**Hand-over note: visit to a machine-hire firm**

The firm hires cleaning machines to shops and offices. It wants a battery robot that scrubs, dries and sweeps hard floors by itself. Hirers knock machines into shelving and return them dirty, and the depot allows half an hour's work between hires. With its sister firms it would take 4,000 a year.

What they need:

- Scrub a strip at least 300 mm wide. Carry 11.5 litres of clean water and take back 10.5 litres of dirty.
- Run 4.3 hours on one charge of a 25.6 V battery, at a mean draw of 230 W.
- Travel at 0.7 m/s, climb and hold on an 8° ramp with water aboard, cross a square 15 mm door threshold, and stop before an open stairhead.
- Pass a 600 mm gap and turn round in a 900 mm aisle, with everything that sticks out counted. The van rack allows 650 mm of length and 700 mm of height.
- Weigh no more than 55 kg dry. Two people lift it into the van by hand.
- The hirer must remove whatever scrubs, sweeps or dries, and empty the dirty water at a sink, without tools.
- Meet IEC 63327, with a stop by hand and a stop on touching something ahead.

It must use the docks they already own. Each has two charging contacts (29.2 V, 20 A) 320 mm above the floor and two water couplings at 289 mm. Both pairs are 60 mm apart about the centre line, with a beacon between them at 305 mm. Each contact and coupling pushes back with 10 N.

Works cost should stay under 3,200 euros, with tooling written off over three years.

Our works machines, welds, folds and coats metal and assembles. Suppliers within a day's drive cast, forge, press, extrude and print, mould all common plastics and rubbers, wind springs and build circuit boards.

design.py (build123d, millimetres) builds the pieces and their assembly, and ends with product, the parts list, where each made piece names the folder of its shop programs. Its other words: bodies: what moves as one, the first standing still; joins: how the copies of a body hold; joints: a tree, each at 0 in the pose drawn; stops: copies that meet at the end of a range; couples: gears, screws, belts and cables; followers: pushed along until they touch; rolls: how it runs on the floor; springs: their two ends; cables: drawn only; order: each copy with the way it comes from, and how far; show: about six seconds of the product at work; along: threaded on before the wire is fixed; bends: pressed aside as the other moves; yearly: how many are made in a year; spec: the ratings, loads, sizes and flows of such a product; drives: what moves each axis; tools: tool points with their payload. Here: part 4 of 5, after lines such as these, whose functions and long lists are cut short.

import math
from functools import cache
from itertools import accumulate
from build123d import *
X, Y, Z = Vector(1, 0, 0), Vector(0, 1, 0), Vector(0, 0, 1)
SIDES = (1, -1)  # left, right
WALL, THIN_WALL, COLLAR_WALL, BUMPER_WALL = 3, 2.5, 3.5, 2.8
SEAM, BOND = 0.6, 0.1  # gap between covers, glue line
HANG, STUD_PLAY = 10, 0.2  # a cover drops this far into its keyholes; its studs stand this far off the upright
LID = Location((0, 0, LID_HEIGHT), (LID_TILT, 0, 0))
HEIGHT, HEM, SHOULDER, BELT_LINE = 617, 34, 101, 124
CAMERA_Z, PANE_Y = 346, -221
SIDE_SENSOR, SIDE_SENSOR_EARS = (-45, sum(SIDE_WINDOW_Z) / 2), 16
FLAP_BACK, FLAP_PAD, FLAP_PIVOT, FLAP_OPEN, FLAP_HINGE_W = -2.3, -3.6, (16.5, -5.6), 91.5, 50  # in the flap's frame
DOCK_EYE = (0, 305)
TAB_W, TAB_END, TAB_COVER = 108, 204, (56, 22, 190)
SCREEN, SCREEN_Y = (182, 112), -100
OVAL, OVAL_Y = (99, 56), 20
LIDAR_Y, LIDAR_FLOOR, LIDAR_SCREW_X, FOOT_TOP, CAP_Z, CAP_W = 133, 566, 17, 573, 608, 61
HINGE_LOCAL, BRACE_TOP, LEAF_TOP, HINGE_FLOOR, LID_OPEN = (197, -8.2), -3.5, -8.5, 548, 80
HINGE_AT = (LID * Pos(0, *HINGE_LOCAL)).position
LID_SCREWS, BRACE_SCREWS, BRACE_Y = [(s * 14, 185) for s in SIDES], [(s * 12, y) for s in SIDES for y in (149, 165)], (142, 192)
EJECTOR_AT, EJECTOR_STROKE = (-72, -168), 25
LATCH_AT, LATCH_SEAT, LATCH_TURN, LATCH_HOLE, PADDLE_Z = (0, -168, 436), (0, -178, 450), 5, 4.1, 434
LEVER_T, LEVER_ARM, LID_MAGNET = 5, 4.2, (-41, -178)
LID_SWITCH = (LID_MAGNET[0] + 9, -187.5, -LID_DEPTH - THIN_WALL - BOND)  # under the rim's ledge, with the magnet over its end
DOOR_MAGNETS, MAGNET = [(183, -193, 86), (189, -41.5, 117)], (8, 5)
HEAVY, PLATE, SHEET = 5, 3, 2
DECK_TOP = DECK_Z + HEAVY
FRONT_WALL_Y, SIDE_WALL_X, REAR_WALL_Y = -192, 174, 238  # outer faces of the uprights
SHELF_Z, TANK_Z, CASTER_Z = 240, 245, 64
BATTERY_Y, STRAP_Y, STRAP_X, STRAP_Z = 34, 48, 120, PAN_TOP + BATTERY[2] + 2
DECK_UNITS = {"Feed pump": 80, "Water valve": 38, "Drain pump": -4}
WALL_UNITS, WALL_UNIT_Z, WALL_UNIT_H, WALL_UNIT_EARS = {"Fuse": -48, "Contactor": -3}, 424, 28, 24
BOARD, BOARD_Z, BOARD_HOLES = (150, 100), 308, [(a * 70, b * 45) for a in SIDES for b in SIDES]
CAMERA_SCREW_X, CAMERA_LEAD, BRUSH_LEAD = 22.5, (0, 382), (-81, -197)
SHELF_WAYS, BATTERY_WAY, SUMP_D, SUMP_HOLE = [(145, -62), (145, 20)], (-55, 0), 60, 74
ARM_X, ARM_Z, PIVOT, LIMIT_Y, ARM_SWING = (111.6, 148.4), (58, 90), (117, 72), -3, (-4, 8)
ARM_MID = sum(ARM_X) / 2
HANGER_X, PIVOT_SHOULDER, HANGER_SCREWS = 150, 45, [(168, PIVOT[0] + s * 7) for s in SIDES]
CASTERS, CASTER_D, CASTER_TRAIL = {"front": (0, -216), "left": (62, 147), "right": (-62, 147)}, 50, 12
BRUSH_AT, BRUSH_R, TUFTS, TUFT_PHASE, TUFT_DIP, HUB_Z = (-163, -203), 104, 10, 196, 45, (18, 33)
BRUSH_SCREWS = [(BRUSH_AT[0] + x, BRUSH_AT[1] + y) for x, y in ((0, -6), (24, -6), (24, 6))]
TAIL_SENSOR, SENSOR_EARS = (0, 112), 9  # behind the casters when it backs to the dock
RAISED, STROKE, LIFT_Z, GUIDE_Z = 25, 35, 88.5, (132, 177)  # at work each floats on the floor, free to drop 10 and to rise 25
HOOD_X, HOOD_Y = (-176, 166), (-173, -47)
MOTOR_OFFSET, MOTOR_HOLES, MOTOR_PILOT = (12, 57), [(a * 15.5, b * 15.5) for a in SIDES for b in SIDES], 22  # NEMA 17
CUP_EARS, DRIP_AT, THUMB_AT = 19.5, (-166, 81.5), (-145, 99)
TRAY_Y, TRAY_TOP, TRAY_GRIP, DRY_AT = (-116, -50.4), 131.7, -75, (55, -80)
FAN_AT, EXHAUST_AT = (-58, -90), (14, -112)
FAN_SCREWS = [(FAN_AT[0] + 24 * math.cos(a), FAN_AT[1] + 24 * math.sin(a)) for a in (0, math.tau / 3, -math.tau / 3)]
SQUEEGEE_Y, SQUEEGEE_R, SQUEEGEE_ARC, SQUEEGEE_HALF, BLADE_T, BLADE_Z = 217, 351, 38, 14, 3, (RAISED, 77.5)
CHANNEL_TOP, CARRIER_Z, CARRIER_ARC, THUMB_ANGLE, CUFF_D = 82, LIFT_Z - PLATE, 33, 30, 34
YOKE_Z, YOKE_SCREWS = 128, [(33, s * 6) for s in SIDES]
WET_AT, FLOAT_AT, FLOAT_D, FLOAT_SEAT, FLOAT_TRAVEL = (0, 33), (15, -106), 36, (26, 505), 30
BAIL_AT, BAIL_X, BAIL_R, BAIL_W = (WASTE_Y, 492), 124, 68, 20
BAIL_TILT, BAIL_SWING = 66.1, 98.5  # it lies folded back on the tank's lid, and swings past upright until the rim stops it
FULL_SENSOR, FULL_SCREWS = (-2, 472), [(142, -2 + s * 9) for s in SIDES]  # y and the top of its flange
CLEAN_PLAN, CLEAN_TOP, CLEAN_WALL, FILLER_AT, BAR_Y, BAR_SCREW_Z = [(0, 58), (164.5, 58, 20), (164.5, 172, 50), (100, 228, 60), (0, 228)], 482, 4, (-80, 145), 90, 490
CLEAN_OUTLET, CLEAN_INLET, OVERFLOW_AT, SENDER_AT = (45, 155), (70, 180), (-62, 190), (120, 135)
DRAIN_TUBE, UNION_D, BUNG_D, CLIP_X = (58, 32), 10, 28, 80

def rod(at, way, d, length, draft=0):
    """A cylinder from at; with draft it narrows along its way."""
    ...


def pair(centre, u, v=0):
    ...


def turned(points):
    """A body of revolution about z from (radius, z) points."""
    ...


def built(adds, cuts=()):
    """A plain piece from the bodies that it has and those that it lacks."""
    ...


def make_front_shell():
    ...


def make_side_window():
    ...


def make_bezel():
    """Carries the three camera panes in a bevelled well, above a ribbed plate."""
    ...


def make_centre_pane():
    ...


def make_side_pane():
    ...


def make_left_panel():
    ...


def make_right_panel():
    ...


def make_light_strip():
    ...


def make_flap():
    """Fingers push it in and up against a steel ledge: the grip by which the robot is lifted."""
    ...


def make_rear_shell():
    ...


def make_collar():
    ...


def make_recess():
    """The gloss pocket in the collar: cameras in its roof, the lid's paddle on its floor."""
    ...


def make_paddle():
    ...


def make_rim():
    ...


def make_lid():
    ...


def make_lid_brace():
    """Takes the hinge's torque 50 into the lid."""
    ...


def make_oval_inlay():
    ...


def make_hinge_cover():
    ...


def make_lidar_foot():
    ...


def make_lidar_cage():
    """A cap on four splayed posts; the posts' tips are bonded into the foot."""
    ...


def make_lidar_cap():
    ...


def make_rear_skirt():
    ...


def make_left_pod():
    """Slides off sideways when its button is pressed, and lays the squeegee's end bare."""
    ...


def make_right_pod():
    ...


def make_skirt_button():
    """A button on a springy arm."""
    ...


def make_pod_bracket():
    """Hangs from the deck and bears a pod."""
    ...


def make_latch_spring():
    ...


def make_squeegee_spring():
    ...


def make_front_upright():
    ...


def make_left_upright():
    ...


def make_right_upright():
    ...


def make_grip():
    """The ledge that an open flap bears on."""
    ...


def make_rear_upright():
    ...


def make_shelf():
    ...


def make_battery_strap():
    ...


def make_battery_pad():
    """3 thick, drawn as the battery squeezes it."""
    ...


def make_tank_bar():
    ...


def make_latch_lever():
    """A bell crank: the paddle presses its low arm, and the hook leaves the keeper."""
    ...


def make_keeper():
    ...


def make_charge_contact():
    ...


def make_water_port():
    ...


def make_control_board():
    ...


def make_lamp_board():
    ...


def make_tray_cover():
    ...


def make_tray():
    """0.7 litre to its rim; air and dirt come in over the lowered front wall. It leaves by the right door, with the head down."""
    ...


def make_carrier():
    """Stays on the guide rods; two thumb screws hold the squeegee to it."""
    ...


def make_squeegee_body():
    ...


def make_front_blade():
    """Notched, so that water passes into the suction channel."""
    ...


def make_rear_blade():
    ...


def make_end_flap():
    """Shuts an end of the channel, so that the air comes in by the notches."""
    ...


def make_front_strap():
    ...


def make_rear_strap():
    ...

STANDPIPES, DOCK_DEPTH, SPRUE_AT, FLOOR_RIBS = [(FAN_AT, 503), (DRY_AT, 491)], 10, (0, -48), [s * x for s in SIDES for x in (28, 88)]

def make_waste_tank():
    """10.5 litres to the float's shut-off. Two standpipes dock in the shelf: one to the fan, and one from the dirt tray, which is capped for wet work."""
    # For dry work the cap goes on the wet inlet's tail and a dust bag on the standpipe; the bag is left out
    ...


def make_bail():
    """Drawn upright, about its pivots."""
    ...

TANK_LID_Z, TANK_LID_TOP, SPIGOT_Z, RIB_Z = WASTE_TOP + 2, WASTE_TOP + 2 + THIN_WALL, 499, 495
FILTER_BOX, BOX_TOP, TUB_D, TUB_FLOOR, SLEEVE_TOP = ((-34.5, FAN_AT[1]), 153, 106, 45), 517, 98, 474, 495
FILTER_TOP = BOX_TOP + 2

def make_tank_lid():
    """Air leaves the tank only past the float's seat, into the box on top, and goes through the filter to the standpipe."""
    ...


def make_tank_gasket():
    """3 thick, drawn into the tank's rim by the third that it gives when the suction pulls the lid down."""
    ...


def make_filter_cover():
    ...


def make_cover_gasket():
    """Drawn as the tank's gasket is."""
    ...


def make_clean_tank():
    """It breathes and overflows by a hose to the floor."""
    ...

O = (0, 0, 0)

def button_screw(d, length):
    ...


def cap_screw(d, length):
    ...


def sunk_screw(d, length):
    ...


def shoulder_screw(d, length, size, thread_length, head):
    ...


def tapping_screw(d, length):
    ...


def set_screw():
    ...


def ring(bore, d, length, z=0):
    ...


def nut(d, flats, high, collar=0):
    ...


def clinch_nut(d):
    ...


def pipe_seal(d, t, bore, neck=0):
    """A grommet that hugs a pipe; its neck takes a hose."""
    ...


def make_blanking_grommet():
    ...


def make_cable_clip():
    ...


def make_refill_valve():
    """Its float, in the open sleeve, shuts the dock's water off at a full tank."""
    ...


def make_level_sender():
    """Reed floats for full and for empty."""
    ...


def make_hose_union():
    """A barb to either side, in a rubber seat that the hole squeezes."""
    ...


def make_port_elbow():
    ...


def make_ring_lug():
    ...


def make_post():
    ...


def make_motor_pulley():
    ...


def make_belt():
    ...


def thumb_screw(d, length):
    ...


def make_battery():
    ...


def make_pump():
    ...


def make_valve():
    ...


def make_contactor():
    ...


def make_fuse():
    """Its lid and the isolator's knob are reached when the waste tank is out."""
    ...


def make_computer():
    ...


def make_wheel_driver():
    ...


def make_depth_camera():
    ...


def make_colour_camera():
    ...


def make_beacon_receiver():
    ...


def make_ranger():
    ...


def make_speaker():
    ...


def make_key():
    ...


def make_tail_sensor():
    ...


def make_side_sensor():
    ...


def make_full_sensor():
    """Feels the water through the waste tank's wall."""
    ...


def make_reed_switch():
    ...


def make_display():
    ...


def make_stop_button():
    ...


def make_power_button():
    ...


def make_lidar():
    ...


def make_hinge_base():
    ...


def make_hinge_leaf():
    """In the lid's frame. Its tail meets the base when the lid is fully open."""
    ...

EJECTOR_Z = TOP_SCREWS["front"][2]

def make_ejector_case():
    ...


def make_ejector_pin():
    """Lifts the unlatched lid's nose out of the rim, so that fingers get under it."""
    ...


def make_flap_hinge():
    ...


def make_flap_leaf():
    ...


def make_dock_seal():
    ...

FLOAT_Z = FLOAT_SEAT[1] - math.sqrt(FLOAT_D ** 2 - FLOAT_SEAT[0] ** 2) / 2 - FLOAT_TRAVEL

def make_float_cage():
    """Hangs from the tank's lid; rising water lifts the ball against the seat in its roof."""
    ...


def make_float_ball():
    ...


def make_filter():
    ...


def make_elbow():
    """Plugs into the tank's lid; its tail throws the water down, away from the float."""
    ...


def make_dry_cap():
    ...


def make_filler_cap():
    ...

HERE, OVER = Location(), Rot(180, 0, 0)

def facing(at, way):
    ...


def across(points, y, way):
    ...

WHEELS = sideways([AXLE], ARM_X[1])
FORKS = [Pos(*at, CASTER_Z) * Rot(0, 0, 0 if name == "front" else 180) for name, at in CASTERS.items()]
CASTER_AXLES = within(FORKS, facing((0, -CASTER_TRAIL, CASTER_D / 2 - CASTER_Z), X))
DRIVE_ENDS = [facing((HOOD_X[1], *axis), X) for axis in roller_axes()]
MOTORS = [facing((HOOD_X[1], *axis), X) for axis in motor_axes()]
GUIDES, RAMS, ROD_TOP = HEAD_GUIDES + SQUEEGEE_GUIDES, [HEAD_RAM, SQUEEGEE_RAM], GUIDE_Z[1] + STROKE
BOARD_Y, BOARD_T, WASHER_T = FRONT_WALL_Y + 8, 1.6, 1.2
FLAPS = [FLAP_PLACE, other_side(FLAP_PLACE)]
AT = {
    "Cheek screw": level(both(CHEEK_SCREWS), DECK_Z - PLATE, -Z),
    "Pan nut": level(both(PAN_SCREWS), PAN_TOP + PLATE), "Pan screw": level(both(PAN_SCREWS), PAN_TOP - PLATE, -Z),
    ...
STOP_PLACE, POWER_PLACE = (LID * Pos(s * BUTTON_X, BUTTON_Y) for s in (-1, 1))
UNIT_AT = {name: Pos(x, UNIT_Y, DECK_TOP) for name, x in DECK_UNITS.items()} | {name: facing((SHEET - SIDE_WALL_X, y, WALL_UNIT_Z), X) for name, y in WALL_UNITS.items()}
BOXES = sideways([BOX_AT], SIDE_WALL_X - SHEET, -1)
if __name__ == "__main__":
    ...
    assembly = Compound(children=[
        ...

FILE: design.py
        *[place * make_motor_pulley() for place in AT["Motor pulley"]],  # Motor pulley
        *[place * set_screw() for place in AT["Set screw"]],  # Set screw
        *[place * make_belt() for place in AT["Belt"]],  # Belt
        HERE * make_tray_cover(),  # Tray cover-1
        *[place * button_screw(3, 6) for place in AT["Cover screw"]],  # Cover screw
        *[place * clinch_nut(3) for place in AT["Cover nut"]],  # Cover nut
        facing((HOOD_X[0] + SHEET, *THUMB_AT), X) * clinch_nut(4),  # Thumb nut-1
        HERE * make_tray(),  # Tray-1
        HERE * make_carrier(),  # Carrier-1
        *[place * button_screw(4, 6) for place in AT["Carrier screw"]],  # Carrier screw
        *[place * make_squeegee_spring() for place in AT["Squeegee spring"]],  # Squeegee spring
        Pos(0, SQUEEGEE_Y, LIFT_Z) * pipe_seal(CUFF_D, PLATE, 23.6, 20),  # Hose cuff-1
        HERE * make_squeegee_body(),  # Squeegee body-1
        *[place * ring(5, 6, 8, -8) for place in AT["Squeegee insert"]],  # Squeegee insert
        *[place * thumb_screw(5, 10) for place in AT["Squeegee screw"]],  # Squeegee screw
        HERE * make_front_blade(),  # Front blade-1
        HERE * make_rear_blade(),  # Rear blade-1
        HERE * make_front_strap(),  # Front strap-1
        HERE * make_rear_strap(),  # Rear strap-1
        *[place * cap_screw(4, 45) for place in AT["Blade bolt"]],  # Blade bolt
        *[place * make_end_flap() for place in AT["End flap"]],  # End flap
        *[place * nut(4, 7, 3.2, 1.8) for place in AT["Blade nut"]],  # Blade nut
        HERE * make_front_upright(),  # Front upright-1
        HERE * make_front_shell(),  # Front shell-1
        HERE * make_side_window(),  # Side window-1
        HERE * make_bezel(),  # Bezel-1
        facing((0, PANE_Y - BOND, CAMERA_Z), -Y) * make_centre_pane(),  # Centre pane-1
        *[place * make_side_pane() for place in AT["Side pane"]],  # Side pane
        *[place * tapping_screw(4.8, 13) for place in AT["Front shell screw"]],  # Front shell screw
        *[place * tapping_screw(4.8, 13) for place in AT["Front stud"]],  # Front stud
        *[place * button_screw(5, 8) for place in AT["Front foot screw"]],  # Front foot screw
        facing((0, FRONT_WALL_Y, CAMERA_Z), -Y) * make_depth_camera(),  # Depth camera-1
        *[place * button_screw(3, 6) for place in AT["Camera screw"]],  # Camera screw
        *[place * ring(3, 4.2, 8) for place in AT["Standoff"]],  # Standoff
        facing((0, BOARD_Y, BOARD_Z), Y) * make_control_board(),  # Control board-1
        *[place * button_screw(3, 6) for place in AT["Board screw"]],  # Board screw
        HERE * make_left_upright(),  # Left upright-1
        HERE * make_right_upright(),  # Right upright-1
        HERE * make_left_panel(),  # Left panel-1
        HERE * make_right_panel(),  # Right panel-1
        *[place * tapping_screw(4.8, 13) for place in AT["Panel screw"]],  # Panel screw
        *[place * tapping_screw(4.8, 13) for place in AT["Panel stud"]],  # Panel stud
        *[place * button_screw(5, 8) for place in AT["Side foot screw"]],  # Side foot screw
        *[place * make_light_strip() for place in AT["Light strip"]],  # Light strip
        *[place * make_flap() for place in AT["Flap"]],  # Flap
        *[place * make_flap_hinge() for place in AT["Flap hinge"]],  # Flap hinge
        *[place * make_flap_leaf() for place in AT["Flap leaf"]],  # Flap leaf
        *[place * make_grip() for place in AT["Grip"]],  # Grip
        *[place * button_screw(4, 6) for place in AT["Grip screw"]],  # Grip screw
        *[place * make_lamp_board() for place in AT["Lamp board"]],  # Lamp board
        *[place * tapping_screw(2.9, 9.5) for place in AT["Lamp screw"]],  # Lamp screw
        BOXES[0] * make_computer(),  # Computer-1
        BOXES[1] * make_wheel_driver(),  # Wheel driver-1
        *[place * button_screw(4, 8) for place in AT["Box screw"]],  # Box screw
        *[place * clinch_nut(4) for place in AT["Box nut"]],  # Box nut
        facing((-SIDE_WALL_X - 4, *SIDE_SENSOR), -X) * make_side_sensor(),  # Side sensor-1
        *[place * ring(3, 4.2, 6) for place in AT["Side standoff"]],  # Side standoff
        *[place * button_screw(3, 6) for place in AT["Side sensor screw"]],  # Side sensor screw
        Pos(FULL_SCREWS[0][0], *FULL_SENSOR) * Rot(0, 0, 90) * make_full_sensor(),  # Full sensor-1
        *[place * button_screw(3, 8) for place in AT["Full sensor screw"]],  # Full sensor screw
        *[place * clinch_nut(3) for place in AT["Full sensor nut"]],  # Full sensor nut
        Pos(0, BATTERY_Y) * make_battery(),  # Battery-1
        Pos(0, STRAP_Y) * make_battery_strap(),  # Battery strap-1
        *[place * button_screw(5, 8) for place in AT["Strap screw"]],  # Strap screw
        Pos(0, STRAP_Y, STRAP_Z - 3) * make_battery_pad(),  # Battery pad-1
        UNIT_AT["Feed pump"] * make_pump(),  # Feed pump-1
        UNIT_AT["Drain pump"] * make_pump(),  # Drain pump-1
        UNIT_AT["Water valve"] * make_valve(),  # Water valve-1
        UNIT_AT["Contactor"] * make_contactor(),  # Contactor-1
        UNIT_AT["Fuse"] * make_fuse(),  # Fuse-1
        *[place * button_screw(4, 8) for place in AT["Unit screw"]],  # Unit screw
        *[place * button_screw(4, 8) for place in AT["Wall unit screw"]],  # Wall unit screw
        *[place * clinch_nut(4) for place in AT["Wall unit nut"]],  # Wall unit nut
        *[place * make_post() for place in AT["Post"]],  # Post
        HERE * make_shelf(),  # Shelf-1
        *[place * button_screw(5, 10) for place in AT["Shelf screw"]],  # Shelf screw
        Pos(*BATTERY_WAY, SHELF_Z + SHEET) * make_blanking_grommet(),  # Blanking grommet-1
        Pos(*CLEAN_OUTLET, SHELF_Z + SHEET) * pipe_seal(SUMP_HOLE, SHEET, SUMP_D - 3.1),  # Sump grommet-1
        *[place * make_dock_seal() for place in AT["Dock seal"]],  # Dock seal
        *[place * built([turned([(0, 0), (10, 0), (8.4, -3), (0, -3)])]) for place in AT["Tank pad"]],  # Tank pad
        HERE * make_clean_tank(),  # Clean tank-1
        Pos(*FILLER_AT, CLEAN_TOP + 16) * make_filler_cap(),  # Filler cap-1
        facing((*CLEAN_OUTLET, TANK_Z - 7), -Z) * make_hose_union(),  # Outlet union-1
        Pos(*OVERFLOW_AT, CLEAN_TOP) * make_hose_union(),  # Overflow union-1
        Pos(*CLEAN_INLET, CLEAN_TOP) * make_refill_valve(),  # Refill valve-1
        Pos(*SENDER_AT, CLEAN_TOP) * make_level_sender(),  # Level sender-1
        Pos(0, BAR_Y) * make_tank_bar(),  # Tank bar-1
        *[place * button_screw(4, 6) for place in AT["Bar screw"]],  # Bar screw
        *[place * make_cable_clip() for place in AT["Cable clip"]],  # Cable clip
        HERE * make_waste_tank(),  # Waste tank-1

        Pos(*DRY_AT, STANDPIPES[1][1]) * make_dry_cap(),  # Dry cap-1
        Pos(0, *BAIL_AT) * Rot(-BAIL_TILT, 0, 0) * make_bail(),  # Bail-1
        *[place * shoulder_screw(8, 4.5, 5, 12, 3) for place in AT["Bail stud"]],  # Bail stud
        *[place * nut(5, 8, 4.7, 1.5) for place in AT["Bail nut"]],  # Bail nut
        Pos(*FLOAT_AT) * make_float_cage(),  # Float cage-1
        Pos(*FLOAT_AT, FLOAT_Z) * make_float_ball(),  # Float ball-1
        Pos(*FAN_AT, SLEEVE_TOP) * pipe_seal(32, THIN_WALL, 25.2),  # Sleeve seal-1
        Pos(*FAN_AT, TUB_FLOOR) * make_filter(),  # Filter-1
        Pos(0, 0, FILTER_TOP - 3) * make_cover_gasket(),  # Cover gasket-1
        HERE * make_filter_cover(),  # Filter cover-1
        Pos(*DRAIN_TUBE, TANK_LID_TOP) * make_hose_union(),  # Drain union-1
        Pos(0, 0, TANK_LID_Z - 3) * make_tank_gasket(),  # Tank gasket-1
        HERE * make_tank_lid(),  # Tank lid-1
        Pos(*WET_AT, TANK_LID_TOP) * make_elbow(),  # Elbow-1
        HERE * make_rear_upright(),  # Rear upright-1
        across([TAIL_SENSOR], REAR_WALL_Y, Y)[0] * Rot(0, 0, 90) * make_tail_sensor(),  # Tail sensor-1
        *[place * button_screw(3, 6) for place in AT["Tail sensor screw"]],  # Tail sensor screw
        *[place * clinch_nut(3) for place in AT["Tail sensor nut"]],  # Tail sensor nut
        HERE * make_rear_shell(),  # Rear shell-1
        *[place * tapping_screw(4.8, 13) for place in AT["Rear shell screw"]],  # Rear shell screw
        *[place * tapping_screw(4.8, 13) for place in AT["Rear stud"]],  # Rear stud
        *[place * button_screw(5, 8) for place in AT["Rear foot screw"]],  # Rear foot screw
        *[place * make_charge_contact() for place in AT["Charge contact"]],  # Charge contact
        *[place * make_water_port() for place in AT["Water port"]],  # Water port
        *[place * ring(8.4, 16, 1.6) for place in AT["Dock washer"]],  # Dock washer
        *[place * nut(8, 13, 4) for place in AT["Dock nut"]],  # Dock nut
        *[place * make_ring_lug() for place in AT["Ring lug"]],  # Ring lug
        *[place * ring(8.4, 16, 0.5) for place in AT["Lug washer"]],  # Lug washer
        *[place * make_port_elbow() for place in AT["Port elbow"]],  # Port elbow
        across([DOCK_EYE], 250, Y)[0] * built([rod(O, Z, 12, 10)]),  # Dock receiver-1
        HERE * make_rear_skirt(),  # Rear skirt-1
        HERE * make_left_pod(),  # Left pod-1
        HERE * make_right_pod(),  # Right pod-1
        *[place * button_screw(4, 8) for place in AT["Skirt screw"]],  # Skirt screw
        *[place * make_pod_bracket() for place in AT["Pod bracket"]],  # Pod bracket
        *[place * button_screw(4, 8) for place in AT["Pod screw"]],  # Pod screw
        *[place * make_skirt_button() for place in AT["Skirt button"]],  # Skirt button
        *[place * button_screw(3, 5) for place in AT["Button screw"]],  # Button screw
        HERE * make_collar(),  # Collar-1
        HERE * make_recess(),  # Recess-1
        HERE * make_colour_camera(),  # Colour camera-1
        HERE * make_beacon_receiver(),  # Beacon receiver-1
        HERE * make_ranger(),  # Ranger-1
        HERE * make_speaker(),  # Speaker-1
        HERE * make_latch_lever(),  # Latch lever-1
        HERE * make_paddle(),  # Paddle-1
        facing(Vector(LATCH_AT) - X * 6, X) * built([rod(O, Z, 4, 12)]),  # Latch pin-1
        facing(LATCH_SEAT, Y) * make_latch_spring(),  # Latch spring-1
        HERE * make_rim(),  # Rim-1
        *[place * make_key() for place in AT["Key"]],  # Key
        *[place * clinch_nut(4) for place in AT["Top nut"]],  # Top nut
        *[place * clinch_nut(4) for place in AT["Bar nut"]],  # Bar nut
        *[place * button_screw(4, 25) for place in AT["Front top screw"]],  # Front top screw
        *[place * button_screw(4, 45) for place in AT["Side top screw"]],  # Side top screw
        *[place * cap_screw(4, 50) for place in AT["Rear top screw"]],  # Rear top screw
        Pos(*EJECTOR_AT, EJECTOR_Z) * make_ejector_case(),  # Ejector case-1
        Pos(*EJECTOR_AT, EJECTOR_Z) * make_ejector_pin(),  # Ejector pin-1
        Pos(*EJECTOR_AT, EJECTOR_Z - SHEET) * OVER * nut(10, 16, 5),  # Ejector nut-1
        HERE * make_hinge_base(),  # Hinge base-1
        LID * make_hinge_leaf(),  # Hinge leaf-1
        LID * make_lid(),  # Lid-1
        LID * make_lid_brace(),  # Lid brace-1
        *[place * sunk_screw(4, 8) for place in AT["Brace screw"]],  # Brace screw
        *[place * button_screw(4, 10) for place in AT["Lid screw"]],  # Lid screw
        LID * Pos(0, TAB_COVER[2], -1) * make_hinge_cover(),  # Hinge cover-1
        LID * Pos(0, OVAL_Y, -1) * make_oval_inlay(),  # Oval inlay-1
        LID * Pos(0, SCREEN_Y) * make_display(),  # Display-1
        STOP_PLACE * make_stop_button(),  # Stop button-1
        STOP_PLACE * Pos(0, 0, -WALL) * OVER * nut(22, 27, 4),  # Stop button nut-1
        POWER_PLACE * make_power_button(),  # Power button-1
        POWER_PLACE * Pos(0, 0, -WALL) * OVER * nut(19, 22, 3),  # Power button nut-1
        LID * make_keeper(),  # Keeper-1
        *[place * tapping_screw(2.9, 9.5) for place in AT["Keeper screw"]],  # Keeper screw
        LID * Pos(*LID_MAGNET, -WALL - BOND - MAGNET[1]) * built([rod(O, Z, *MAGNET)]),  # Lid magnet-1
        LID * Pos(LID_SWITCH) * make_reed_switch(),  # Lid switch-1
        HERE * make_lidar_foot(),  # Lidar foot-1
        Pos(0, LIDAR_Y, LIDAR_FLOOR) * make_lidar(),  # Lidar-1
        *[place * cap_screw(3, 16) for place in AT["Lidar screw"]],  # Lidar screw
        Pos(0, LIDAR_Y) * make_lidar_cage(),  # Lidar cage-1
        Pos(0, LIDAR_Y, HEIGHT - 1.5) * make_lidar_cap(),  # Lidar cap-1
    ])


# ---------------------------------------------------------------- the product

def every(*names):
    return [f"{name}-{k + 1}" for name in names for k in range(len(AT.get(name, [HERE])))]


def some(numbers, *names):
    return [f"{name}-{k}" for name in names for k in numbers]


def made(material, finish, *names, **words):
    return {name: {"folder": name.lower().replace(" ", "_"), "material": material, "finish": finish, **words} for name in names}


def standard(size, *names, **words):
    return {name: {"bought": size, **words} for name in names}


def unit(title, material, finish, threads=(), **grams):
    """A bought unit; its parts are named with their masses."""
    return {name.replace("_", " "): {"bought": title, "material": material, "finish": finish, "grams": mass, **({"threads": list(threads)} if threads and not k else {})}
            for k, (name, mass) in enumerate(grams.items())}


def thread(d, start, way, length, male=False, pitch=None):
    return {"male": male, "d": d, "pitch": pitch or PITCH[d], "from": list(Vector(start)), "to": list(Vector(start) + way * length)}


def put(what, way=Z, travel=None, **words):
    what = [what] if isinstance(what, str) else what
    return {"put": [copy for name in what for copy in ([name] if name[0] == "@" or name[-1].isdigit() else every(name))], "from": list(way), "travel": travel or 30, **words}


def moved(what, *path):
    return {"put": put(what)["put"], "path": [list(move) for move in path]}


def driven(name, numbers=None, travel=20):
    """Screws, nuts and the like, each along its own axis."""
    ways = {}
    for k in numbers or range(1, len(AT[name]) + 1):
        ways.setdefault(tuple(round(v, 4) for v in Plane(AT[name][k - 1]).z_dir), []).append(f"{name}-{k}")
    return [put(copies, way, travel) for way, copies in ways.items()]


def group(name, *steps):
    return {"group": name, "steps": list(steps)}


def joined(how, base, *names):
    return [[copy, base, how] for copy in put(list(names))["put"]]


def paired(how, first, second):
    return [[a, b, how] for a, b in zip(first, second)]


def joint(name, on, at, axis, span=None, kind="hinge", **words):
    return {"name": name, "type": kind, "on": on, "moves": name, "at": list(Vector(at)), "axis": list(axis), **({"range": list(span)} if span else {}), **words}


PITCH = {3: 0.5, 4: 0.7, 5: 0.8, 6: 1, 8: 1.25, 10: 1.5, 12: 1.75}
GRAPHITE, SATIN, GLOSS, ORANGE, YELLOW = "#35373b plastic", "#2a2b2e plastic", "#101113 plastic", "#f28c14 paint", "#e2d21e plastic"
STEEL, BLACK, RUBBER, ALUMINIUM = "stainless steel", "black plastic", "black rubber", "aluminium"
HANDS, ENDS, LIFTS = {"left": 1, "right": 2}, {"front": 1, "rear": 2}, {"head": 1, "squeegee": 2}
CHEEKS = every("Left cheek", "Right cheek")
LID_UP = Plane(LID).z_dir

PIECES = {
    **made("ABS", GRAPHITE, "Front shell", "Bezel"),
    **made("ABS", ORANGE, "Left panel", "Right panel", "Rear shell", "Flap"),
    **made("PC-ABS", SATIN, "Collar", "Rim", "Bumper", "Left door", "Right door", "Paddle"),
    **made("PC-ABS", GRAPHITE, "Lid"),
    **made("PC-ABS", GLOSS, "Recess"),
    **made("PC", GLOSS, "Side window"),
    **made("acrylic", "clear", "Centre pane"),
    **made("acrylic", GLOSS, "Side pane"),
    **made("acrylic", "#1c2230 plastic", "Light strip"),
    **made("acrylic", "#5c5f65 plastic", "Oval inlay"),
    **made("acrylic", GRAPHITE, "Hinge cover"),
    **made("aluminium A380", ORANGE, "Lidar foot", "Lidar cage"),
    **made("aluminium 5052-H32", ORANGE, "Lidar cap"),
    **made("rubber EPDM", RUBBER, "Bumper strip"),
    **made("ABS", YELLOW, "Catch"), **made("acetal (POM)", YELLOW, "Skirt button"),
    **made("PP", SATIN, "Rear skirt", "Left pod", "Right pod", "Tray cover"),
    **made("PP", "grey plastic", "Tray"), **made("PP-GF30", "grey plastic", "Waste tank"), **made("ABS", "grey plastic", "Tank lid", "Filter cover"),
    **made("HDPE", "white plastic", "Clean tank"),
    **made("foam", RUBBER, "Tank gasket", "Cover gasket", "Battery pad"),
    **made("PA6-GF30", BLACK, "Squeegee body", "Roller hub", "Brush hub"), **made("PBT-GF30", BLACK, "Bearing cup"),
    **made("PVC", "grey plastic", "Roller core"),
    **made("rubber NR", "red rubber", "Front blade", "Rear blade", "End flap"),
    **made("mild steel S235", "black paint", "Deck", "Left cheek", "Right cheek", "Battery pan", "Hanger", "Wheel arm", "Caster bridge", "Nose plate", "Pod bracket", "Grip", "Lid brace"),
    **made("galvanised steel DX51D", "zinc steel", "Front upright", "Left upright", "Right upright", "Rear upright", "Battery strap", "Tank bar"),
    **made("stainless steel 304", STEEL, "Shelf", "Hood", "Drive plate", "Idler plate", "Drip bar", "Front strap", "Rear strap", "Latch lever", "Keeper", "Latch spring",
           "Yoke", "Carrier", "Squeegee spring", "Bail"),
    **made("stainless steel 303", STEEL, "Stub shaft", "Guide rod", "Water port"),
    **made("brass C360", "nickel", "Charge contact"),
    **made("spring steel", "zinc steel", "Wheel spring"),
    **made("FR4", "green", "Control board", "Lamp board"),
    # Machine screws that clamp only metal go in with medium thread locker; nuts on what turns or swings have a nylon insert.
    **standard("ISO7380 M5x8", "Cheek screw", "Pan screw", "Hanger screw", "Bridge screw", "Front foot screw", "Side foot screw", "Rear foot screw", "Strap screw"),
    **standard("ISO7380 M5x10", "Nose screw", "Stop screw", "Rod screw", "Lift screw", "Shelf screw"),
    **standard("ISO7380 M4x6", "Bar screw", "Grip screw", "Head yoke screw", "Carrier screw"), **standard("ISO7380 M4x12", "Fan screw"),
    **standard("ISO7380 M4x8", "Box screw", "Unit screw", "Wall unit screw", "Skirt screw", "Pod screw"), **standard("ISO7380 M4x10", "Lid screw"),
    **standard("ISO7380 M4x25", "Front top screw"), **standard("ISO7380 M4x45", "Side top screw"), **standard("ISO4762 M4x50", "Rear top screw"),
    **standard("ISO7380 M3x6", "Cup screw", "Cover screw", "Camera screw", "Board screw", "Drop sensor screw", "Tail sensor screw", "Side sensor screw"), **standard("ISO7380 M3x5", "Button screw"),
    **standard("ISO7380 M3x8", "Air switch screw", "Motor screw", "Full sensor screw"), **standard("ISO7380 M3x10", "Gearmotor screw"),
    **standard("ISO4762 M6x12", "Limit pin"), **standard("ISO4762 M4x12", "Guide bush screw"), **standard("ISO4762 M4x8", "Ram screw"),
    **standard("ISO4762 M4x45", "Blade bolt", material="stainless steel 304"), **standard("ISO4762 M3x16", "Lidar screw"), **standard("ISO10642 M4x8", "Brace screw"),
    **standard("ISO4026 M3x4", "Set screw"), **standard("ISO2338 4x12", "Latch pin"),
    **standard("STANDOFF M3x8", "Standoff"), **standard("STANDOFF M3x6", "Side standoff"), **standard("INSERT M5x8", "Squeegee insert"),
    **standard("TAPPING 4.8x13", "Front shell screw", "Panel screw", "Rear shell screw", "Front stud", "Panel stud", "Rear stud"),
    **standard("TAPPING 4.8x16", "Bumper screw"), **standard("TAPPING 2.9x9.5", "Lamp screw", "Keeper screw"),
    **standard("ISO7040 M12", "Axle nut"), **standard("ISO7040 M10", "Caster nut"), **standard("ISO7040 M8", "Pivot nut"),
    **standard("ISO7040 M6", "Limit nut"), **standard("ISO7040 M5", "Bail nut", material="stainless steel 304"), **standard("ISO10511 M4", "Blade nut", material="stainless steel 304"),
    **standard("ISO4035 M10x0.75", "Ejector nut"), **standard("ISO4035 M8", "Dock nut"), **standard("ISO7089 M8", "Dock washer"), **standard("DIN137 M8", "Lug washer"),
    **standard("CLINCH M3", "Cover nut", "Tail sensor nut", "Full sensor nut"), **standard("CLINCH M4", "Top nut", "Bar nut", "Box nut", "Wall unit nut", "Thumb nut"), **standard("CLINCH M5", "Pan nut"),
    **standard("BEARING 608", "Bearing inner", "Bearing outer", material="stainless steel 420"),  # stainless, with rubber seals (S608-2RS)
    **standard("MAGNET 6x3", "Brush magnet"), **standard("MAGNET 8x5", "Door magnet", "Lid magnet"), **standard("FOOT 20x3", "Tank pad"),
    **unit("brushless hub motor 24 V 100 W with 140 tyre, sealed bearings, encoder and spring-applied brake 6 N m", "steel", "#17181a plastic", [thread(12, O, -Z, 18, True)], Hub_stator=1900, Hub_wheel=1250),
    **unit("swivel caster 50, M10 stem", "steel", "#17181a plastic", [thread(10, O, Z, 20, True)], Caster_stem=35, Caster_fork=70, Caster_wheel=50),
    **unit("worm gear motor 24 V 15 W 150 rpm", "steel", "#17181a plastic", [thread(3, (x - BRUSH_AT[0], y - BRUSH_AT[1], CASTER_Z), -Z, 6) for x, y in BRUSH_SCREWS], Brush_gearmotor=190, Brush_spindle=12),
    **unit("brushless motor NEMA 17, 24 V 60 W 3000 rpm with its own driver", "steel", BLACK, [thread(3, (u, v, 0), -Z, 6) for u, v in MOTOR_HOLES], Roller_motor=470, Roller_rotor=9),
    **unit("self-locking linear actuator 24 V 10 W 200 N with end switches", "aluminium", ALUMINIUM, [thread(5, (0, 0, YOKE_Z), Z, 12)], Ram_rod=50, Ram_case=260),
    **unit("one-way torque hinge, 3 N m to shut and free to open, with stop for 20 N m", "zinc", BLACK, [thread(4, (u, v, LEAF_TOP), -Z, 4) for u, v in LID_SCREWS], Hinge_leaf=35, Hinge_base=75),
    **unit("spring plunger 10 N, 25 stroke, body M10 x 0.75", "stainless steel 304", STEEL, [thread(10, O, -Z, 34, True, 0.75)], Ejector_case=14, Ejector_pin=10),
    **unit("spring hinge 50", "stainless steel 304", STEEL, Flap_hinge=5, Flap_leaf=4),
    **unit("socket shoulder screw ISO 7379 10 x 45, M8", "stainless steel 304", STEEL, [thread(8, (0, 0, -PIVOT_SHOULDER), -Z, 13, True)], Pivot_pin=42),
    **unit("low-head shoulder screw 8 x 4.5, M5", "stainless steel 304", STEEL, [thread(5, (0, 0, -4.5), -Z, 12, True)], Bail_stud=6),
    **unit("shaft lip seal 10 x 18 x 4", "rubber NBR", RUBBER, Lip_seal=1),
    **unit("slotted spring pin ISO 8752 3 x 35, 3.4 when free", "stainless steel 420", STEEL, Core_pin=1.2),
    **unit("clip-on edge lip 25 for 2 sheet, slanted", "rubber EPDM", RUBBER, Tuft_guard=12), **unit("clip-on edge lip 15 for 2 sheet", "rubber EPDM", RUBBER, Hood_lip=20),
    **unit("flanged polymer bush 10 x 12", "acetal (POM)", "grey plastic", Bush=1),
    **unit("push-in rubber buffer 24 x 12", "rubber NR", RUBBER, Buffer=6),
    **unit("cable grommet 10", "TPE", RUBBER, Nose_grommet=0.5), **unit("cable grommet 16 for thin sheet", "TPE", RUBBER, Camera_grommet=0.5),
    **unit("cable grommet 16 for thick plate", "TPE", RUBBER, Wheel_grommet=1),
    **unit("cable grommet 16", "TPE", RUBBER, Small_grommet=1), **unit("cable grommet 22", "TPE", RUBBER, Deck_grommet=1), **unit("cable grommet 30", "TPE", RUBBER, Shelf_grommet=2),
    **unit("blanking grommet 60", "TPE", RUBBER, Blanking_grommet=6), **unit("self-adhesive cable clip 10", "PA6", BLACK, Cable_clip=1),
    **unit("nylon bristle tuft 4", "PA6", BLACK, Tuft=1),
    **unit("nylon brush sleeve 40 x 58 x 330", "PA6", "white plastic", Brush_sleeve=140), **unit("microfibre roller sleeve 40 x 58 x 330", "felt", "#b9bec4 felt", Fibre_sleeve=110),
    **unit("flanged polymer slide bush 10 x 19 x 45", "acetal (POM)", "grey plastic", Guide_bush=17),
    **unit("washer ISO 7093 M5", "stainless steel 304", STEEL, Stop_washer=1.5), **unit("large washer ISO 7093 M5", "stainless steel 304", STEEL, Lift_washer=1.5),
    **unit("knurled thumb screw M4 x 8", "stainless steel 304", STEEL, [thread(4, O, -Z, 8, True)], Thumb_screw=7),
    **unit("knurled thumb screw M5 x 10", "stainless steel 304", STEEL, [thread(5, O, -Z, 10, True)], Squeegee_screw=8),
    **unit("hexagon spacer M5 x 85", "aluminium", ALUMINIUM, [thread(5, O, -Z, 6, True), thread(5, (0, 0, SHELF_Z - DECK_TOP), -Z, 12)], Post=20),
    **unit("silicone plug 6", "silicone", RUBBER, Drip_plug=0.3), **unit("push-on elbow 8 to 6 with 0.1 bar check valve", "TPE", BLACK, Drip_elbow=1),
    **unit("timing pulley 3M, 42 teeth", "aluminium", ALUMINIUM, [thread(3, (0, 4, 14.5), Y, 4)], Roller_pulley=40),
    **unit("timing pulley 3M, 14 teeth", "aluminium", ALUMINIUM, [thread(3, (0, 2.5, 14.5), Y, 4)], Motor_pulley=5),
    **unit("shaft collar 8", "stainless steel 304", STEEL, [thread(3, (0, 4, 14.5), Y, 4)], Shaft_collar=18),
    **unit("timing belt 204-3M-6", "rubber CR", RUBBER, Belt=4),
    **unit("LiFePO4 battery 25.6 V 40 Ah with protection board and thermistor", "ABS", "#23406e plastic", Battery=9000),
    **unit("brushless bypass suction fan 24 V 150 W, 1.5 m3 a minute, 10 kPa, with its own driver", "PA6-GF30", BLACK, [thread(4, (x - FAN_AT[0], y - FAN_AT[1], DECK_TOP), Z, 8) for x, y in FAN_SCREWS], Fan=650),
    **unit("foam-lined duct silencer 42 x 44 for a 29 spout", "TPE", BLACK, Muffler=25), **unit("washable HEPA filter ring 84 x 56 x 45", "foam", "white", Filter=30),
    **unit("diaphragm pump 24 V 6 W", "PP", BLACK, Feed_pump=130), **unit("diaphragm pump 24 V 12 W", "PP", BLACK, Drain_pump=150),
    **unit("solenoid valve 24 V 3 W", "PP", "white plastic", Water_valve=70),
    **unit("sealed contactor 24 V 50 A with keyed sockets", "PA6", BLACK, Contactor=130),
    **unit("sealed fuse box 40, 25 and 5 A with battery isolator, keyed sockets and a MOSFET ideal diode on the 25 A way", "PA6", BLACK, Fuse=110),
    **unit("navigation computer 24 V 25 W with modem and inertial unit", "aluminium", ALUMINIUM, Computer=650),
    **unit("dual brushless driver 24 V 2 x 15 A with CAN and two brake outputs", "aluminium", ALUMINIUM, Wheel_driver=400),
    **unit("depth camera 5 V 3 W", "aluminium", "#8d9096 paint", [thread(3, (u, v, 0), Z, 6) for u, v in pair(O, CAMERA_SCREW_X)], Depth_camera=110),
    **unit("planar lidar 24 V 4 W", "PC", GLOSS, [thread(3, (u, v, 0), Z, 10) for u, v in pair(O, LIDAR_SCREW_X)], Lidar=130),
    **unit("colour camera 5 V 1 W", "PC", GLOSS, Colour_camera=12), **unit("infrared beacon receiver 5 V", "PC", GLOSS, Beacon_receiver=6),
    **unit("infrared beacon receiver 12, 5 V", "PC", GLOSS, Dock_receiver=2), **unit("time-of-flight side sensor 5 V", "PC", GLOSS, Side_sensor=6),
    **unit("time-of-flight ranger 5 V", "PC", "#4a6c88 plastic", Ranger=5), **unit("loudspeaker 8 ohm 3 W", "ABS", BLACK, Speaker=25),
    **unit("optical obstacle sensor 5 V", "PC", GLOSS, Scoop_sensor=2), **unit("optical wall sensor 5 V", "PC", GLOSS, Wall_sensor=3),
    **unit("time-of-flight drop sensor 5 V, looking ahead", "PC", BLACK, Edge_sensor=8), **unit("infrared drop sensor 5 V, looking aside", "PC", BLACK, Flank_sensor=5),
    **unit("infrared drop sensor 5 V", "PC", BLACK, Tail_sensor=4), **unit("air pressure switch 24 V", "PC", BLACK, Air_switch=10),
    **unit("capacitive level switch 5 V", "ABS", BLACK, Full_sensor=8), **unit("level sender 228 with two reed floats, in a 28 bung", "TPE", BLACK, Level_sender=30),
    **unit("sealed key switch 21 x 13", "PC", GLOSS, Key=2), **unit("reed switch 23 x 6", "ABS", BLACK, Lid_switch=2), **unit("sealed reed switch 23 x 6", "ABS", BLACK, Door_switch=2),
    **unit("7 inch touch display 5 V 3 W", "glass", "#4b4e54 plastic", Display=240),
    **unit("emergency stop button 22, two normally closed contacts", "PC", "#c8141c plastic", [thread(22, (0, 0, -1.1), -Z, 12.9, True, 1.5)], Stop_button=35),
    **unit("ring nut M22 x 1.5", "PA6", BLACK, [thread(22, O, Z, 4, pitch=1.5)], Stop_button_nut=2),
    **unit("power button 19", "aluminium", GRAPHITE, [thread(19, O, -Z, 12, True, 1)], Power_button=15),
    **unit("ring nut M19 x 1", "brass C360", "nickel", [thread(19, O, Z, 3, pitch=1)], Power_button_nut=3),
    **unit("hose grommet 38 for a 31 pipe", "rubber EPDM", RUBBER, Dock_seal=9),
    **unit("float shut-off for a 32 hole: ball 36 in a screened cage", "TPE", "white plastic", Float_cage=22, Float_ball=7),
    **unit("float valve for 6 hose, in a 28 bung", "TPE", "white plastic", Refill_valve=16),
    **unit("hose grommet 32 for a 26 pipe", "rubber EPDM", RUBBER, Sleeve_seal=3), **unit("hose cuff 25 for a 34 hole", "rubber EPDM", RUBBER, Hose_cuff=9),
    **unit("hose grommet 74 for a 60 pipe", "rubber EPDM", RUBBER, Sump_grommet=13), **unit("pipe cap 26", "rubber EPDM", "red rubber", Dry_cap=4),
    **unit("rubber elbow 25", "rubber EPDM", RUBBER, Elbow=14),
    **unit("push-in tank union for 6 hose, 10 hole", "TPE", "white plastic", Overflow_union=2),
    **unit("push-in tank union with strainer for 6 hose, 10 hole", "TPE", "white plastic", Outlet_union=2),
    **unit("push-in tank union with quick coupling for 6 hose, 10 hole", "TPE", "white plastic", Drain_union=3),
    **unit("hose elbow M8 to 6", "PP", "white plastic", [thread(8, O, Z, 7)], Port_elbow=2),
    **unit("crimp ring lug M8", "copper", "nickel", Ring_lug=2),
    **unit("push-on cap 48", "TPE", "blue plastic", Filler_cap=10),
}
for name, threads in {
    "Charge contact": [thread(8, (0, 0, -2), -Z, 14, True)],
    "Water port": [thread(8, (0, 0, -2), -Z, 10, True)],
}.items():
    PIECES[name]["threads"] = threads
PIECES["Tuft"]["flexible"] = True

SLEEVES = {"front": "Fibre sleeve-1", "rear": "Brush sleeve-1"}  # the pair for mopping
ROLLER_PARTS = {end: [SLEEVES[end]] + some([k], "Roller core", "Roller pulley", "Shaft collar") + some([k, k + 2], "Stub shaft", "Roller hub", "Set screw")
                + some([2 * k - 1, 2 * k, 2 * k + 3, 2 * k + 4], "Bearing inner") + some([2 * k - 1, 2 * k], "Core pin") for end, k in ENDS.items()}
BODIES = {
    "frame": ["Deck-1"],
    **{f"{hand} arm": some([k], "Wheel arm", "Hub stator", "Axle nut", "Limit pin", "Limit nut", "Buffer") + some([k, k + 2], "Bush") for hand, k in HANDS.items()},
    **{f"{hand} wheel": some([k], "Hub wheel") for hand, k in HANDS.items()},
    **{f"{name} caster": some([k], "Caster fork") for k, name in enumerate(CASTERS, 1)},
    **{f"{name} caster wheel": some([k], "Caster wheel") for k, name in enumerate(CASTERS, 1)},
    "side brush": every("Brush spindle", "Brush hub", "Brush magnet", "Tuft"),
    "head": every("Hood", "Drive plate", "Idler plate", "Thumb screw", "Thumb nut", "Drip bar", "Drip plug", "Drip elbow", "Bearing cup", "Cup screw", "Bearing outer", "Roller motor", "Motor screw", "Belt", "Tray cover", "Cover screw", "Cover nut", "Tray",
                  "Lip seal", "Tuft guard", "Hood lip", "Head yoke screw") + some([1, 2], "Guide rod", "Stop washer", "Stop screw", "Rod screw") + ["Yoke-1"],
    **{f"{end} roller": parts for end, parts in ROLLER_PARTS.items()},
    **{f"{end} rotor": some([k], "Roller rotor", "Motor pulley") + some([k + 4], "Set screw") for end, k in ENDS.items()},
    "squeegee": every("Squeegee body", "Front blade", "Rear blade", "Front strap", "Rear strap", "Blade bolt", "Blade nut", "End flap", "Carrier", "Carrier screw", "Hose cuff", "Squeegee insert", "Squeegee screw")
    + some([3, 4], "Guide rod", "Stop washer", "Stop screw", "Rod screw") + ["Yoke-2"],
    **{f"{name} lift": some([k], "Ram rod", "Lift washer", "Lift screw") for name, k in LIFTS.items()},
    **{f"{hand} flap": some([k], "Flap", "Flap leaf") for hand, k in HANDS.items()},
    "float": ["Float ball-1"], "bail": ["Bail-1"], "ejector": ["Ejector pin-1"],
    "latch": every("Latch lever", "Paddle"),
    "lid": every("Lid", "Hinge leaf", "Lid screw", "Lid brace", "Brace screw", "Hinge cover", "Oval inlay", "Display", "Stop button", "Stop button nut", "Power button", "Power button nut",
                 "Keeper", "Keeper screw", "Lid magnet", "Lidar foot", "Lidar", "Lidar screw", "Lidar cage", "Lidar cap"),
}

JOINS = [
    *paired("press", every("Bush"), some([1, 2, 1, 2], "Wheel arm")),
    *paired("press", every("Buffer"), every("Wheel arm") + CHEEKS),
    *paired("press", every("Pan nut"), sorted(CHEEKS * 2)), ["Battery pad-1", "Battery strap-1", "glue"],
    *joined("press", "Deck-1", "Small grommet", "Wheel grommet", "Deck grommet"), ["Nose grommet-1", "Nose plate-1", "press"], ["Camera grommet-1", "Front upright-1", "press"],
    *joined("press", "Shelf-1", "Shelf grommet", "Dock seal", "Blanking grommet", "Sump grommet"), *joined("glue", "Shelf-1", "Tank pad"),
    *joined("glue", "Brush hub-1", "Tuft", "Brush magnet"), ["Brush magnet-1", "Brush spindle-1", "magnet"],
    *joined("glue", "Bumper-1", "Bumper strip", "Scoop sensor"),
    *paired("glue", every("Catch"), every("Left door", "Right door")),
    *paired("glue", every("Door magnet"), ["Left door-1"] * 2 + ["Right door-1"] * 2),
    *paired("magnet", every("Door magnet"), ["Nose plate-1", "Deck-1"] * 2),
    ["Wall sensor-1", "Right door-1", "glue"], ["Muffler-1", "Fan-1", "press"], ["Muffler-1", "Deck-1", "press"], *joined("glue", "Nose plate-1", "Door switch"), ["Dock receiver-1", "Rear shell-1", "glue"],
    ["Drive plate-1", "Hood-1", "weld"], ["Drip bar-1", "Drive plate-1", "weld"], *joined("press", "Drip bar-1", "Drip plug", "Drip elbow"),
    *joined("press", "Hood-1", "Cover nut", "Thumb nut"), *joined("clamp", "Hood-1", "Tuft guard", "Hood lip"), ["Tray-1", "Hood-1", "rests"],
    *joined("glue", "Squeegee body-1", "End flap"), *joined("press", "Squeegee body-1", "Squeegee insert"), ["Hose cuff-1", "Carrier-1", "press"],
    *paired("press", every("Lip seal"), every("Bearing cup")), *paired("press", every("Core pin"), some([1, 1, 2, 2], "Roller core")),
    *paired("press", every("Bearing outer"), some([1, 1, 2, 2, 3, 3, 4, 4], "Bearing cup")),
    *paired("press", every("Stub shaft"), every("Roller hub")),
    *paired("glue", SLEEVES.values(), every("Roller core")),
    *joined("glue", "Front shell-1", "Bezel", "Side window"), *joined("glue", "Bezel-1", "Centre pane", "Side pane"),
    *joined("press", "Left upright-1", "Full sensor nut"), *joined("press", "Right upright-1", "Wall unit nut", "Side standoff"), *joined("press", "Rear upright-1", "Tail sensor nut"),
    *joined("press", "Front upright-1", "Standoff"), *paired("press", every("Bar nut"), every("Left upright", "Right upright")),
    *paired("press", every("Box nut"), sorted(every("Left upright", "Right upright") * 4)),
    *paired("press", every("Top nut"), every("Front upright", "Front upright", "Left upright", "Right upright", "Rear upright", "Rear upright")),
    *paired("glue", every("Light strip", "Flap hinge"), every("Left panel", "Right panel") * 2), *paired("glue", every("Flap leaf"), every("Flap")),
    *joined("press", "Clean tank-1", "Filler cap", "Outlet union", "Overflow union", "Refill valve", "Level sender", "Sump grommet"), *joined("glue", "Tank bar-1", "Cable clip"),
    *joined("press", "Tank lid-1", "Float cage", "Elbow", "Drain union", "Sleeve seal", "Filter"), ["Tank gasket-1", "Tank lid-1", "glue"],
    ["Cover gasket-1", "Filter cover-1", "glue"], ["Cover gasket-1", "Tank lid-1", "rests"],
    ["Tank gasket-1", "Waste tank-1", "rests"], *joined("press", "Waste tank-1", "Dock seal", "Dry cap"),  # the tank lifts out by its bail; the seals only hug the standpipes
    *paired("snap", every("Skirt button"), every("Left pod", "Right pod")),
    *joined("glue", "Collar-1", "Recess", "Speaker"), *joined("glue", "Recess-1", "Colour camera", "Beacon receiver", "Ranger"),
    ["Latch pin-1", "Recess-1", "glue"], ["Paddle-1", "Latch lever-1", "glue"], *joined("glue", "Rim-1", "Key", "Lid switch"),
    *joined("glue", "Lid-1", "Hinge cover", "Oval inlay", "Display", "Lid magnet"), *joined("glue", "Lidar cage-1", "Lidar foot", "Lidar cap"),
]

JOINTS = [
    *[joint(f"{hand} arm", "frame", (s * ARM_MID, *PIVOT), X, ARM_SWING) for hand, s in zip(HANDS, SIDES)],
    *[joint(f"{hand} wheel", f"{hand} arm", place.position, X) for hand, place in zip(HANDS, WHEELS)],
    *[joint(f"{name} caster", "frame", place.position, Z) for name, place in zip(CASTERS, FORKS)],
    *[joint(f"{name} caster wheel", f"{name} caster", place.position, X) for name, place in zip(CASTERS, CASTER_AXLES)],
    joint("side brush", "frame", (*BRUSH_AT, HUB_Z[1]), Z),
    *[joint(f"{name} lift", "frame", (*at, GUIDE_Z[0]), Z, (-STROKE, 0), "slide") for name, at in zip(LIFTS, RAMS)],
    # Past RAISED the floor bears them, and the yoke slides up the ram's rod: the head presses by its 41 N of weight, the squeegee by weight and springs
    *[joint(name, f"{name} lift", (*at, YOKE_Z), Z, (0, RAISED), "slide", after={f"{name} lift": -RAISED}, holds_by="load") for name, at in zip(LIFTS, RAMS)],
    *[joint(f"{end} roller", "head", place.position, X) for end, place in zip(ENDS, DRIVE_ENDS)],
    *[joint(f"{end} rotor", "head", place.position, X) for end, place in zip(ENDS, MOTORS)],
    joint("latch", "frame", LATCH_AT, X, (0, LATCH_TURN)),
    joint("lid", "frame", HINGE_AT, -X, (0, LID_OPEN), after={"latch": LATCH_TURN}, holds_by=["Hinge base-1", "Hinge leaf-1"]),
    joint("ejector", "frame", (*EJECTOR_AT, EJECTOR_Z), Z, (-1, EJECTOR_STROKE), "slide"),
    joint("float", "frame", (*FLOAT_AT, FLOAT_Z), Z, (0, FLOAT_TRAVEL), "slide", holds_by="load"),
    joint("bail", "frame", (0, *BAIL_AT), X, (0, BAIL_SWING), after={"latch": LATCH_TURN, "lid": LID_OPEN}, holds_by="hand"),
    *[joint(f"{hand} flap", "frame", (place * Pos(0, *FLAP_PIVOT)).position, Plane(place).x_dir, (0, FLAP_OPEN), holds_by="hand") for hand, place in zip(HANDS, FLAPS)],
]

STOPS = [
    *[{"joint": f"{hand} arm", "at": end, "between": [f"Limit pin-{k}", CHEEKS[k - 1]]} for hand, k in HANDS.items() for end in ARM_SWING],
    *[{"joint": f"{name} lift", "at": end, "between": some([2 * k], part, "Guide bush")} for name, k in LIFTS.items() for end, part in ((0, "Guide rod"), (-STROKE, "Stop washer"))],
    *[{"joint": name, "at": end, "between": meet} for name, k in LIFTS.items() for end, meet in ((0, some([k], "Yoke", "Lift washer")), (RAISED, some([2 * k], "Guide rod", "Guide bush")))],
    *[{"joint": f"{hand} flap", "at": end, "between": [f"Flap-{k}", other]} for hand, k in HANDS.items() for end, other in ((0, f"{hand.title()} panel-1"), (FLAP_OPEN, f"Grip-{k}"))],
    *[{"joint": "float", "at": end, "between": ["Float ball-1", "Float cage-1"]} for end in (0, FLOAT_TRAVEL)],
    *[{"joint": "bail", "at": end, "between": ["Bail-1", rest]} for end, rest in ((0, "Tank lid-1"), (BAIL_SWING, "Rim-1"))],
    *[{"joint": "latch", "at": end, "between": ["Latch lever-1", "Recess-1"]} for end in (0, LATCH_TURN)],
    {"joint": "lid", "at": 0, "between": ["Lid-1", "Rim-1"]},
    {"joint": "lid", "at": LID_OPEN, "between": ["Hinge leaf-1", "Hinge base-1"]},
]

# The wheels' brakes close by spring when the contactor drops; together they hold 171 N, against 96 on an 8 degree ramp.
DRIVES = [
    *[{"joint": f"{hand} wheel", "by": some([k], "Hub stator", "Hub wheel"), "rated": 6, "peak": 12, "speed": 655, "brake": True} for hand, k in HANDS.items()],
    {"joint": "side brush", "by": ["Brush gearmotor-1", "Brush spindle-1"], "rated": 0.5, "peak": 1, "speed": 900},
    *[{"joint": f"{end} roller", "by": some([k], "Roller motor", "Roller rotor"), "rated": 0.55, "peak": 1.1, "speed": 6000} for end, k in ENDS.items()],
    *[{"joint": f"{name} lift", "by": some([k], "Ram case", "Ram rod"), "rated": 200, "peak": 300, "speed": 10, "brake": True} for name, k in LIFTS.items()],
]


def caster(k):
    return [put(some([k], "Caster stem", "Caster fork", "Caster wheel"), -Z), put(f"Caster nut-{k}")]


def wheel_steps(hand, k, out):
    return [
        group(f"{hand} arm", put(f"Wheel arm-{k}"), *driven("Bush", [k, k + 2]), put(f"Buffer-{k}"), put(some([k], "Hub stator", "Hub wheel"), out),
              moved(f"Axle nut-{k}", out * -15.6, Z * -30)),
        put(f"Buffer-{k + 2}", -Z), put(f"Wheel spring-{k}", -Z), moved(f"@{hand} arm", Z * -14, out * 110),
        put(f"Hanger-{k}", -Z, 100), *driven("Hanger screw", [2 * k - 1, 2 * k]), put(f"Pivot pin-{k}", out, 60), *driven("Pivot nut", [k]), put(f"Limit nut-{k}", -Z), *driven("Limit pin", [k]),
    ]


def cup_steps(k, out):
    """A stub shaft in its bearings and cup, screwed to an end plate."""
    bearings = [put(some([n], "Bearing inner", "Bearing outer"), out) for n in (2 * k - 1, 2 * k)]
    return [
        group(f"cup {k}", put(f"Bearing cup-{k}"), *bearings, put(f"Lip seal-{k}", -out)), put(f"@cup {k}", -out), *driven("Cup screw", [2 * k - 1, 2 * k]),
        group(f"shaft {k}", put(f"Roller hub-{k}"), put(f"Stub shaft-{k}", out)), put(f"@shaft {k}", -out, 45),
    ]


def motor_steps(k):
    return [
        put(some([k], "Roller motor", "Roller rotor"), -X), *driven("Motor screw", range(4 * k - 3, 4 * k + 1)),
        put(f"Roller pulley-{k}", X), put(f"Motor pulley-{k}", X), *driven("Set screw", [k, k + 4], 8),
        {"put": [f"Belt-{k}"], "in_place": "wound"},  # slipped over the flanges with the motor low in its slots
    ]


def wall_steps(hand, k, out, box, *more):
    corners = range(4 * k - 3, 4 * k + 1)
    return [
        group(f"{hand} wall", put(f"{hand.title()} upright"), *driven("Top nut", [k + 2]), *driven("Bar nut", [k]), *driven("Box nut", corners), *more,
              put(f"Grip-{k}", out), *driven("Grip screw", [2 * k - 1, 2 * k])),
        put(f"@{hand} wall"), *driven("Side foot screw", range(3 * k - 2, 3 * k + 1)), put(box, -out), *driven("Box screw", corners),
    ]


def hung(name, out, *steps):
    """A cover is built up, pushed in with its studs and let down into the keyholes."""
    return [group(name, *steps), moved(f"@{name}", Z * HANG, out)]


def panel_steps(hand, k, out):
    return [group(f"{hand} flap", put(f"Flap-{k}"), put(some([k], "Flap hinge", "Flap leaf"), -out)),
            *hung(f"{hand} panel", out * 60, put(f"{hand.title()} panel"), put(f"Light strip-{k}", out), put(f"@{hand} flap", -out), put(f"Lamp board-{k}", -out),
                  *driven("Lamp screw", [2 * k - 1, 2 * k]), *driven("Panel stud", range(3 * k - 2, 3 * k + 1)))]


def door_steps(hand, k, out, *more):
    return [group(f"{hand} door", put(f"{hand.title()} door"), put(some([2 * k - 1, 2 * k], "Door magnet"), -out), put(f"Catch-{k}", out), *more), put(f"@{hand} door", out, 70)]


ORDER = [
    put("Deck"), *[step for hand, k in HANDS.items() for step in (group(f"{hand} cheek", put(CHEEKS[k - 1]), *driven("Pan nut", [2 * k - 1, 2 * k])), put(f"@{hand} cheek", -Z))],
    *driven("Cheek screw"), put(["Small grommet", "Wheel grommet", "Deck grommet"]),
    group("bridge", put("Caster bridge"), *caster(2), *caster(3)), put("@bridge", Y, 70), *driven("Bridge screw"),
    *wheel_steps("left", 1, X), *wheel_steps("right", 2, -X),
    group("bumper", put("Bumper"), put("Bumper strip", -Y, 70), *driven("Scoop sensor")),
    group("nose", put("Nose plate"), put("Nose grommet"), *caster(1), put(["Brush gearmotor", "Brush spindle"], -Z), *driven("Gearmotor screw"), put("Edge sensor", -Z), put("Flank sensor"),
          *driven("Drop sensor screw"), put("Door switch", Y), put("Air switch"), *driven("Air switch screw"), put("@bumper", -Y, 80), *driven("Bumper screw", travel=15)),
    put("@nose", -Z, 60), *driven("Nose screw"),
    put("Muffler"), put("Fan", Z, 60), *driven("Fan screw"), put("Guide bush"), *driven("Guide bush screw"),
    *[put(some([k], "Ram case", "Ram rod"), Z, 75) for k in LIFTS.values()], *driven("Ram screw"),
    put("Guide rod", -Z, 80), put("Stop washer"), *driven("Stop screw"), put("Yoke", -Z), put("Lift washer", -Z), *driven("Lift screw"),
    put("Pod bracket", -Z), *driven("Pod screw"), put("Skirt button", -Z), *driven("Button screw"),
    group("strap", put("Battery strap"), put("Battery pad", -Z)), put("@strap"), *driven("Strap screw"), put(list(DECK_UNITS)), *driven("Unit screw"), put("Post"),
    group("front wall", put("Front upright"), *driven("Top nut", [1, 2]), put("Standoff", -Y), put("Camera grommet", Y), put(["Ejector case", "Ejector pin"], Z, 40), put("Ejector nut", -Z, 40), put("Depth camera", -Y), *driven("Camera screw")),
    put("@front wall"), *driven("Front foot screw"), put("Control board", Y), *driven("Board screw"),
    *wall_steps("left", 1, X, "Computer", *driven("Full sensor nut"), put("Full sensor"), *driven("Full sensor screw")),
    *wall_steps("right", 2, -X, "Wheel driver", *driven("Wall unit nut"), put("Side standoff", X), put("Side sensor", -X), *driven("Side sensor screw"), put(list(WALL_UNITS), X), *driven("Wall unit screw")),
    group("shelf", put("Shelf"), put(["Shelf grommet", "Blanking grommet", "Sump grommet", "Tank pad"])), moved("@shelf", Z * 5, Y * 420), *driven("Shelf screw"), put("Dock seal"),
    group("clean tank", put("Clean tank"), put(["Filler cap", "Overflow union"]), put("Refill valve", Z, 60), put("Level sender", Z, 240)), moved("@clean tank", Z * 8, Y * 220), put("Outlet union", -Z, 13),
    put("Tank bar"), *driven("Bar screw"), put("Cable clip"),
    group("rear wall", put("Rear upright"), *driven("Top nut", [5, 6]), *driven("Tail sensor nut"), put("Tail sensor", Y), *driven("Tail sensor screw")), put("@rear wall", Y, 90), *driven("Rear foot screw"),
    put("Rear skirt", -Z, 130), *driven("Skirt screw", travel=130),
    group("head", put("Hood"), *driven("Cover nut"), put("Thumb nut", X, 5), put("Drive plate", X), put("Drip bar", X, 360), put("Drip plug", -X), put("Drip elbow", X), *cup_steps(1, X), *cup_steps(2, X), *motor_steps(1), *motor_steps(2),
          put("Tray cover"), *driven("Cover screw"), put("Tray", -X, 280), put(["Tuft guard", "Hood lip"], -Z)),
    put("@head", -Z, 160), *driven("Rod screw", [1, 2], 70), *driven("Head yoke screw", travel=70),
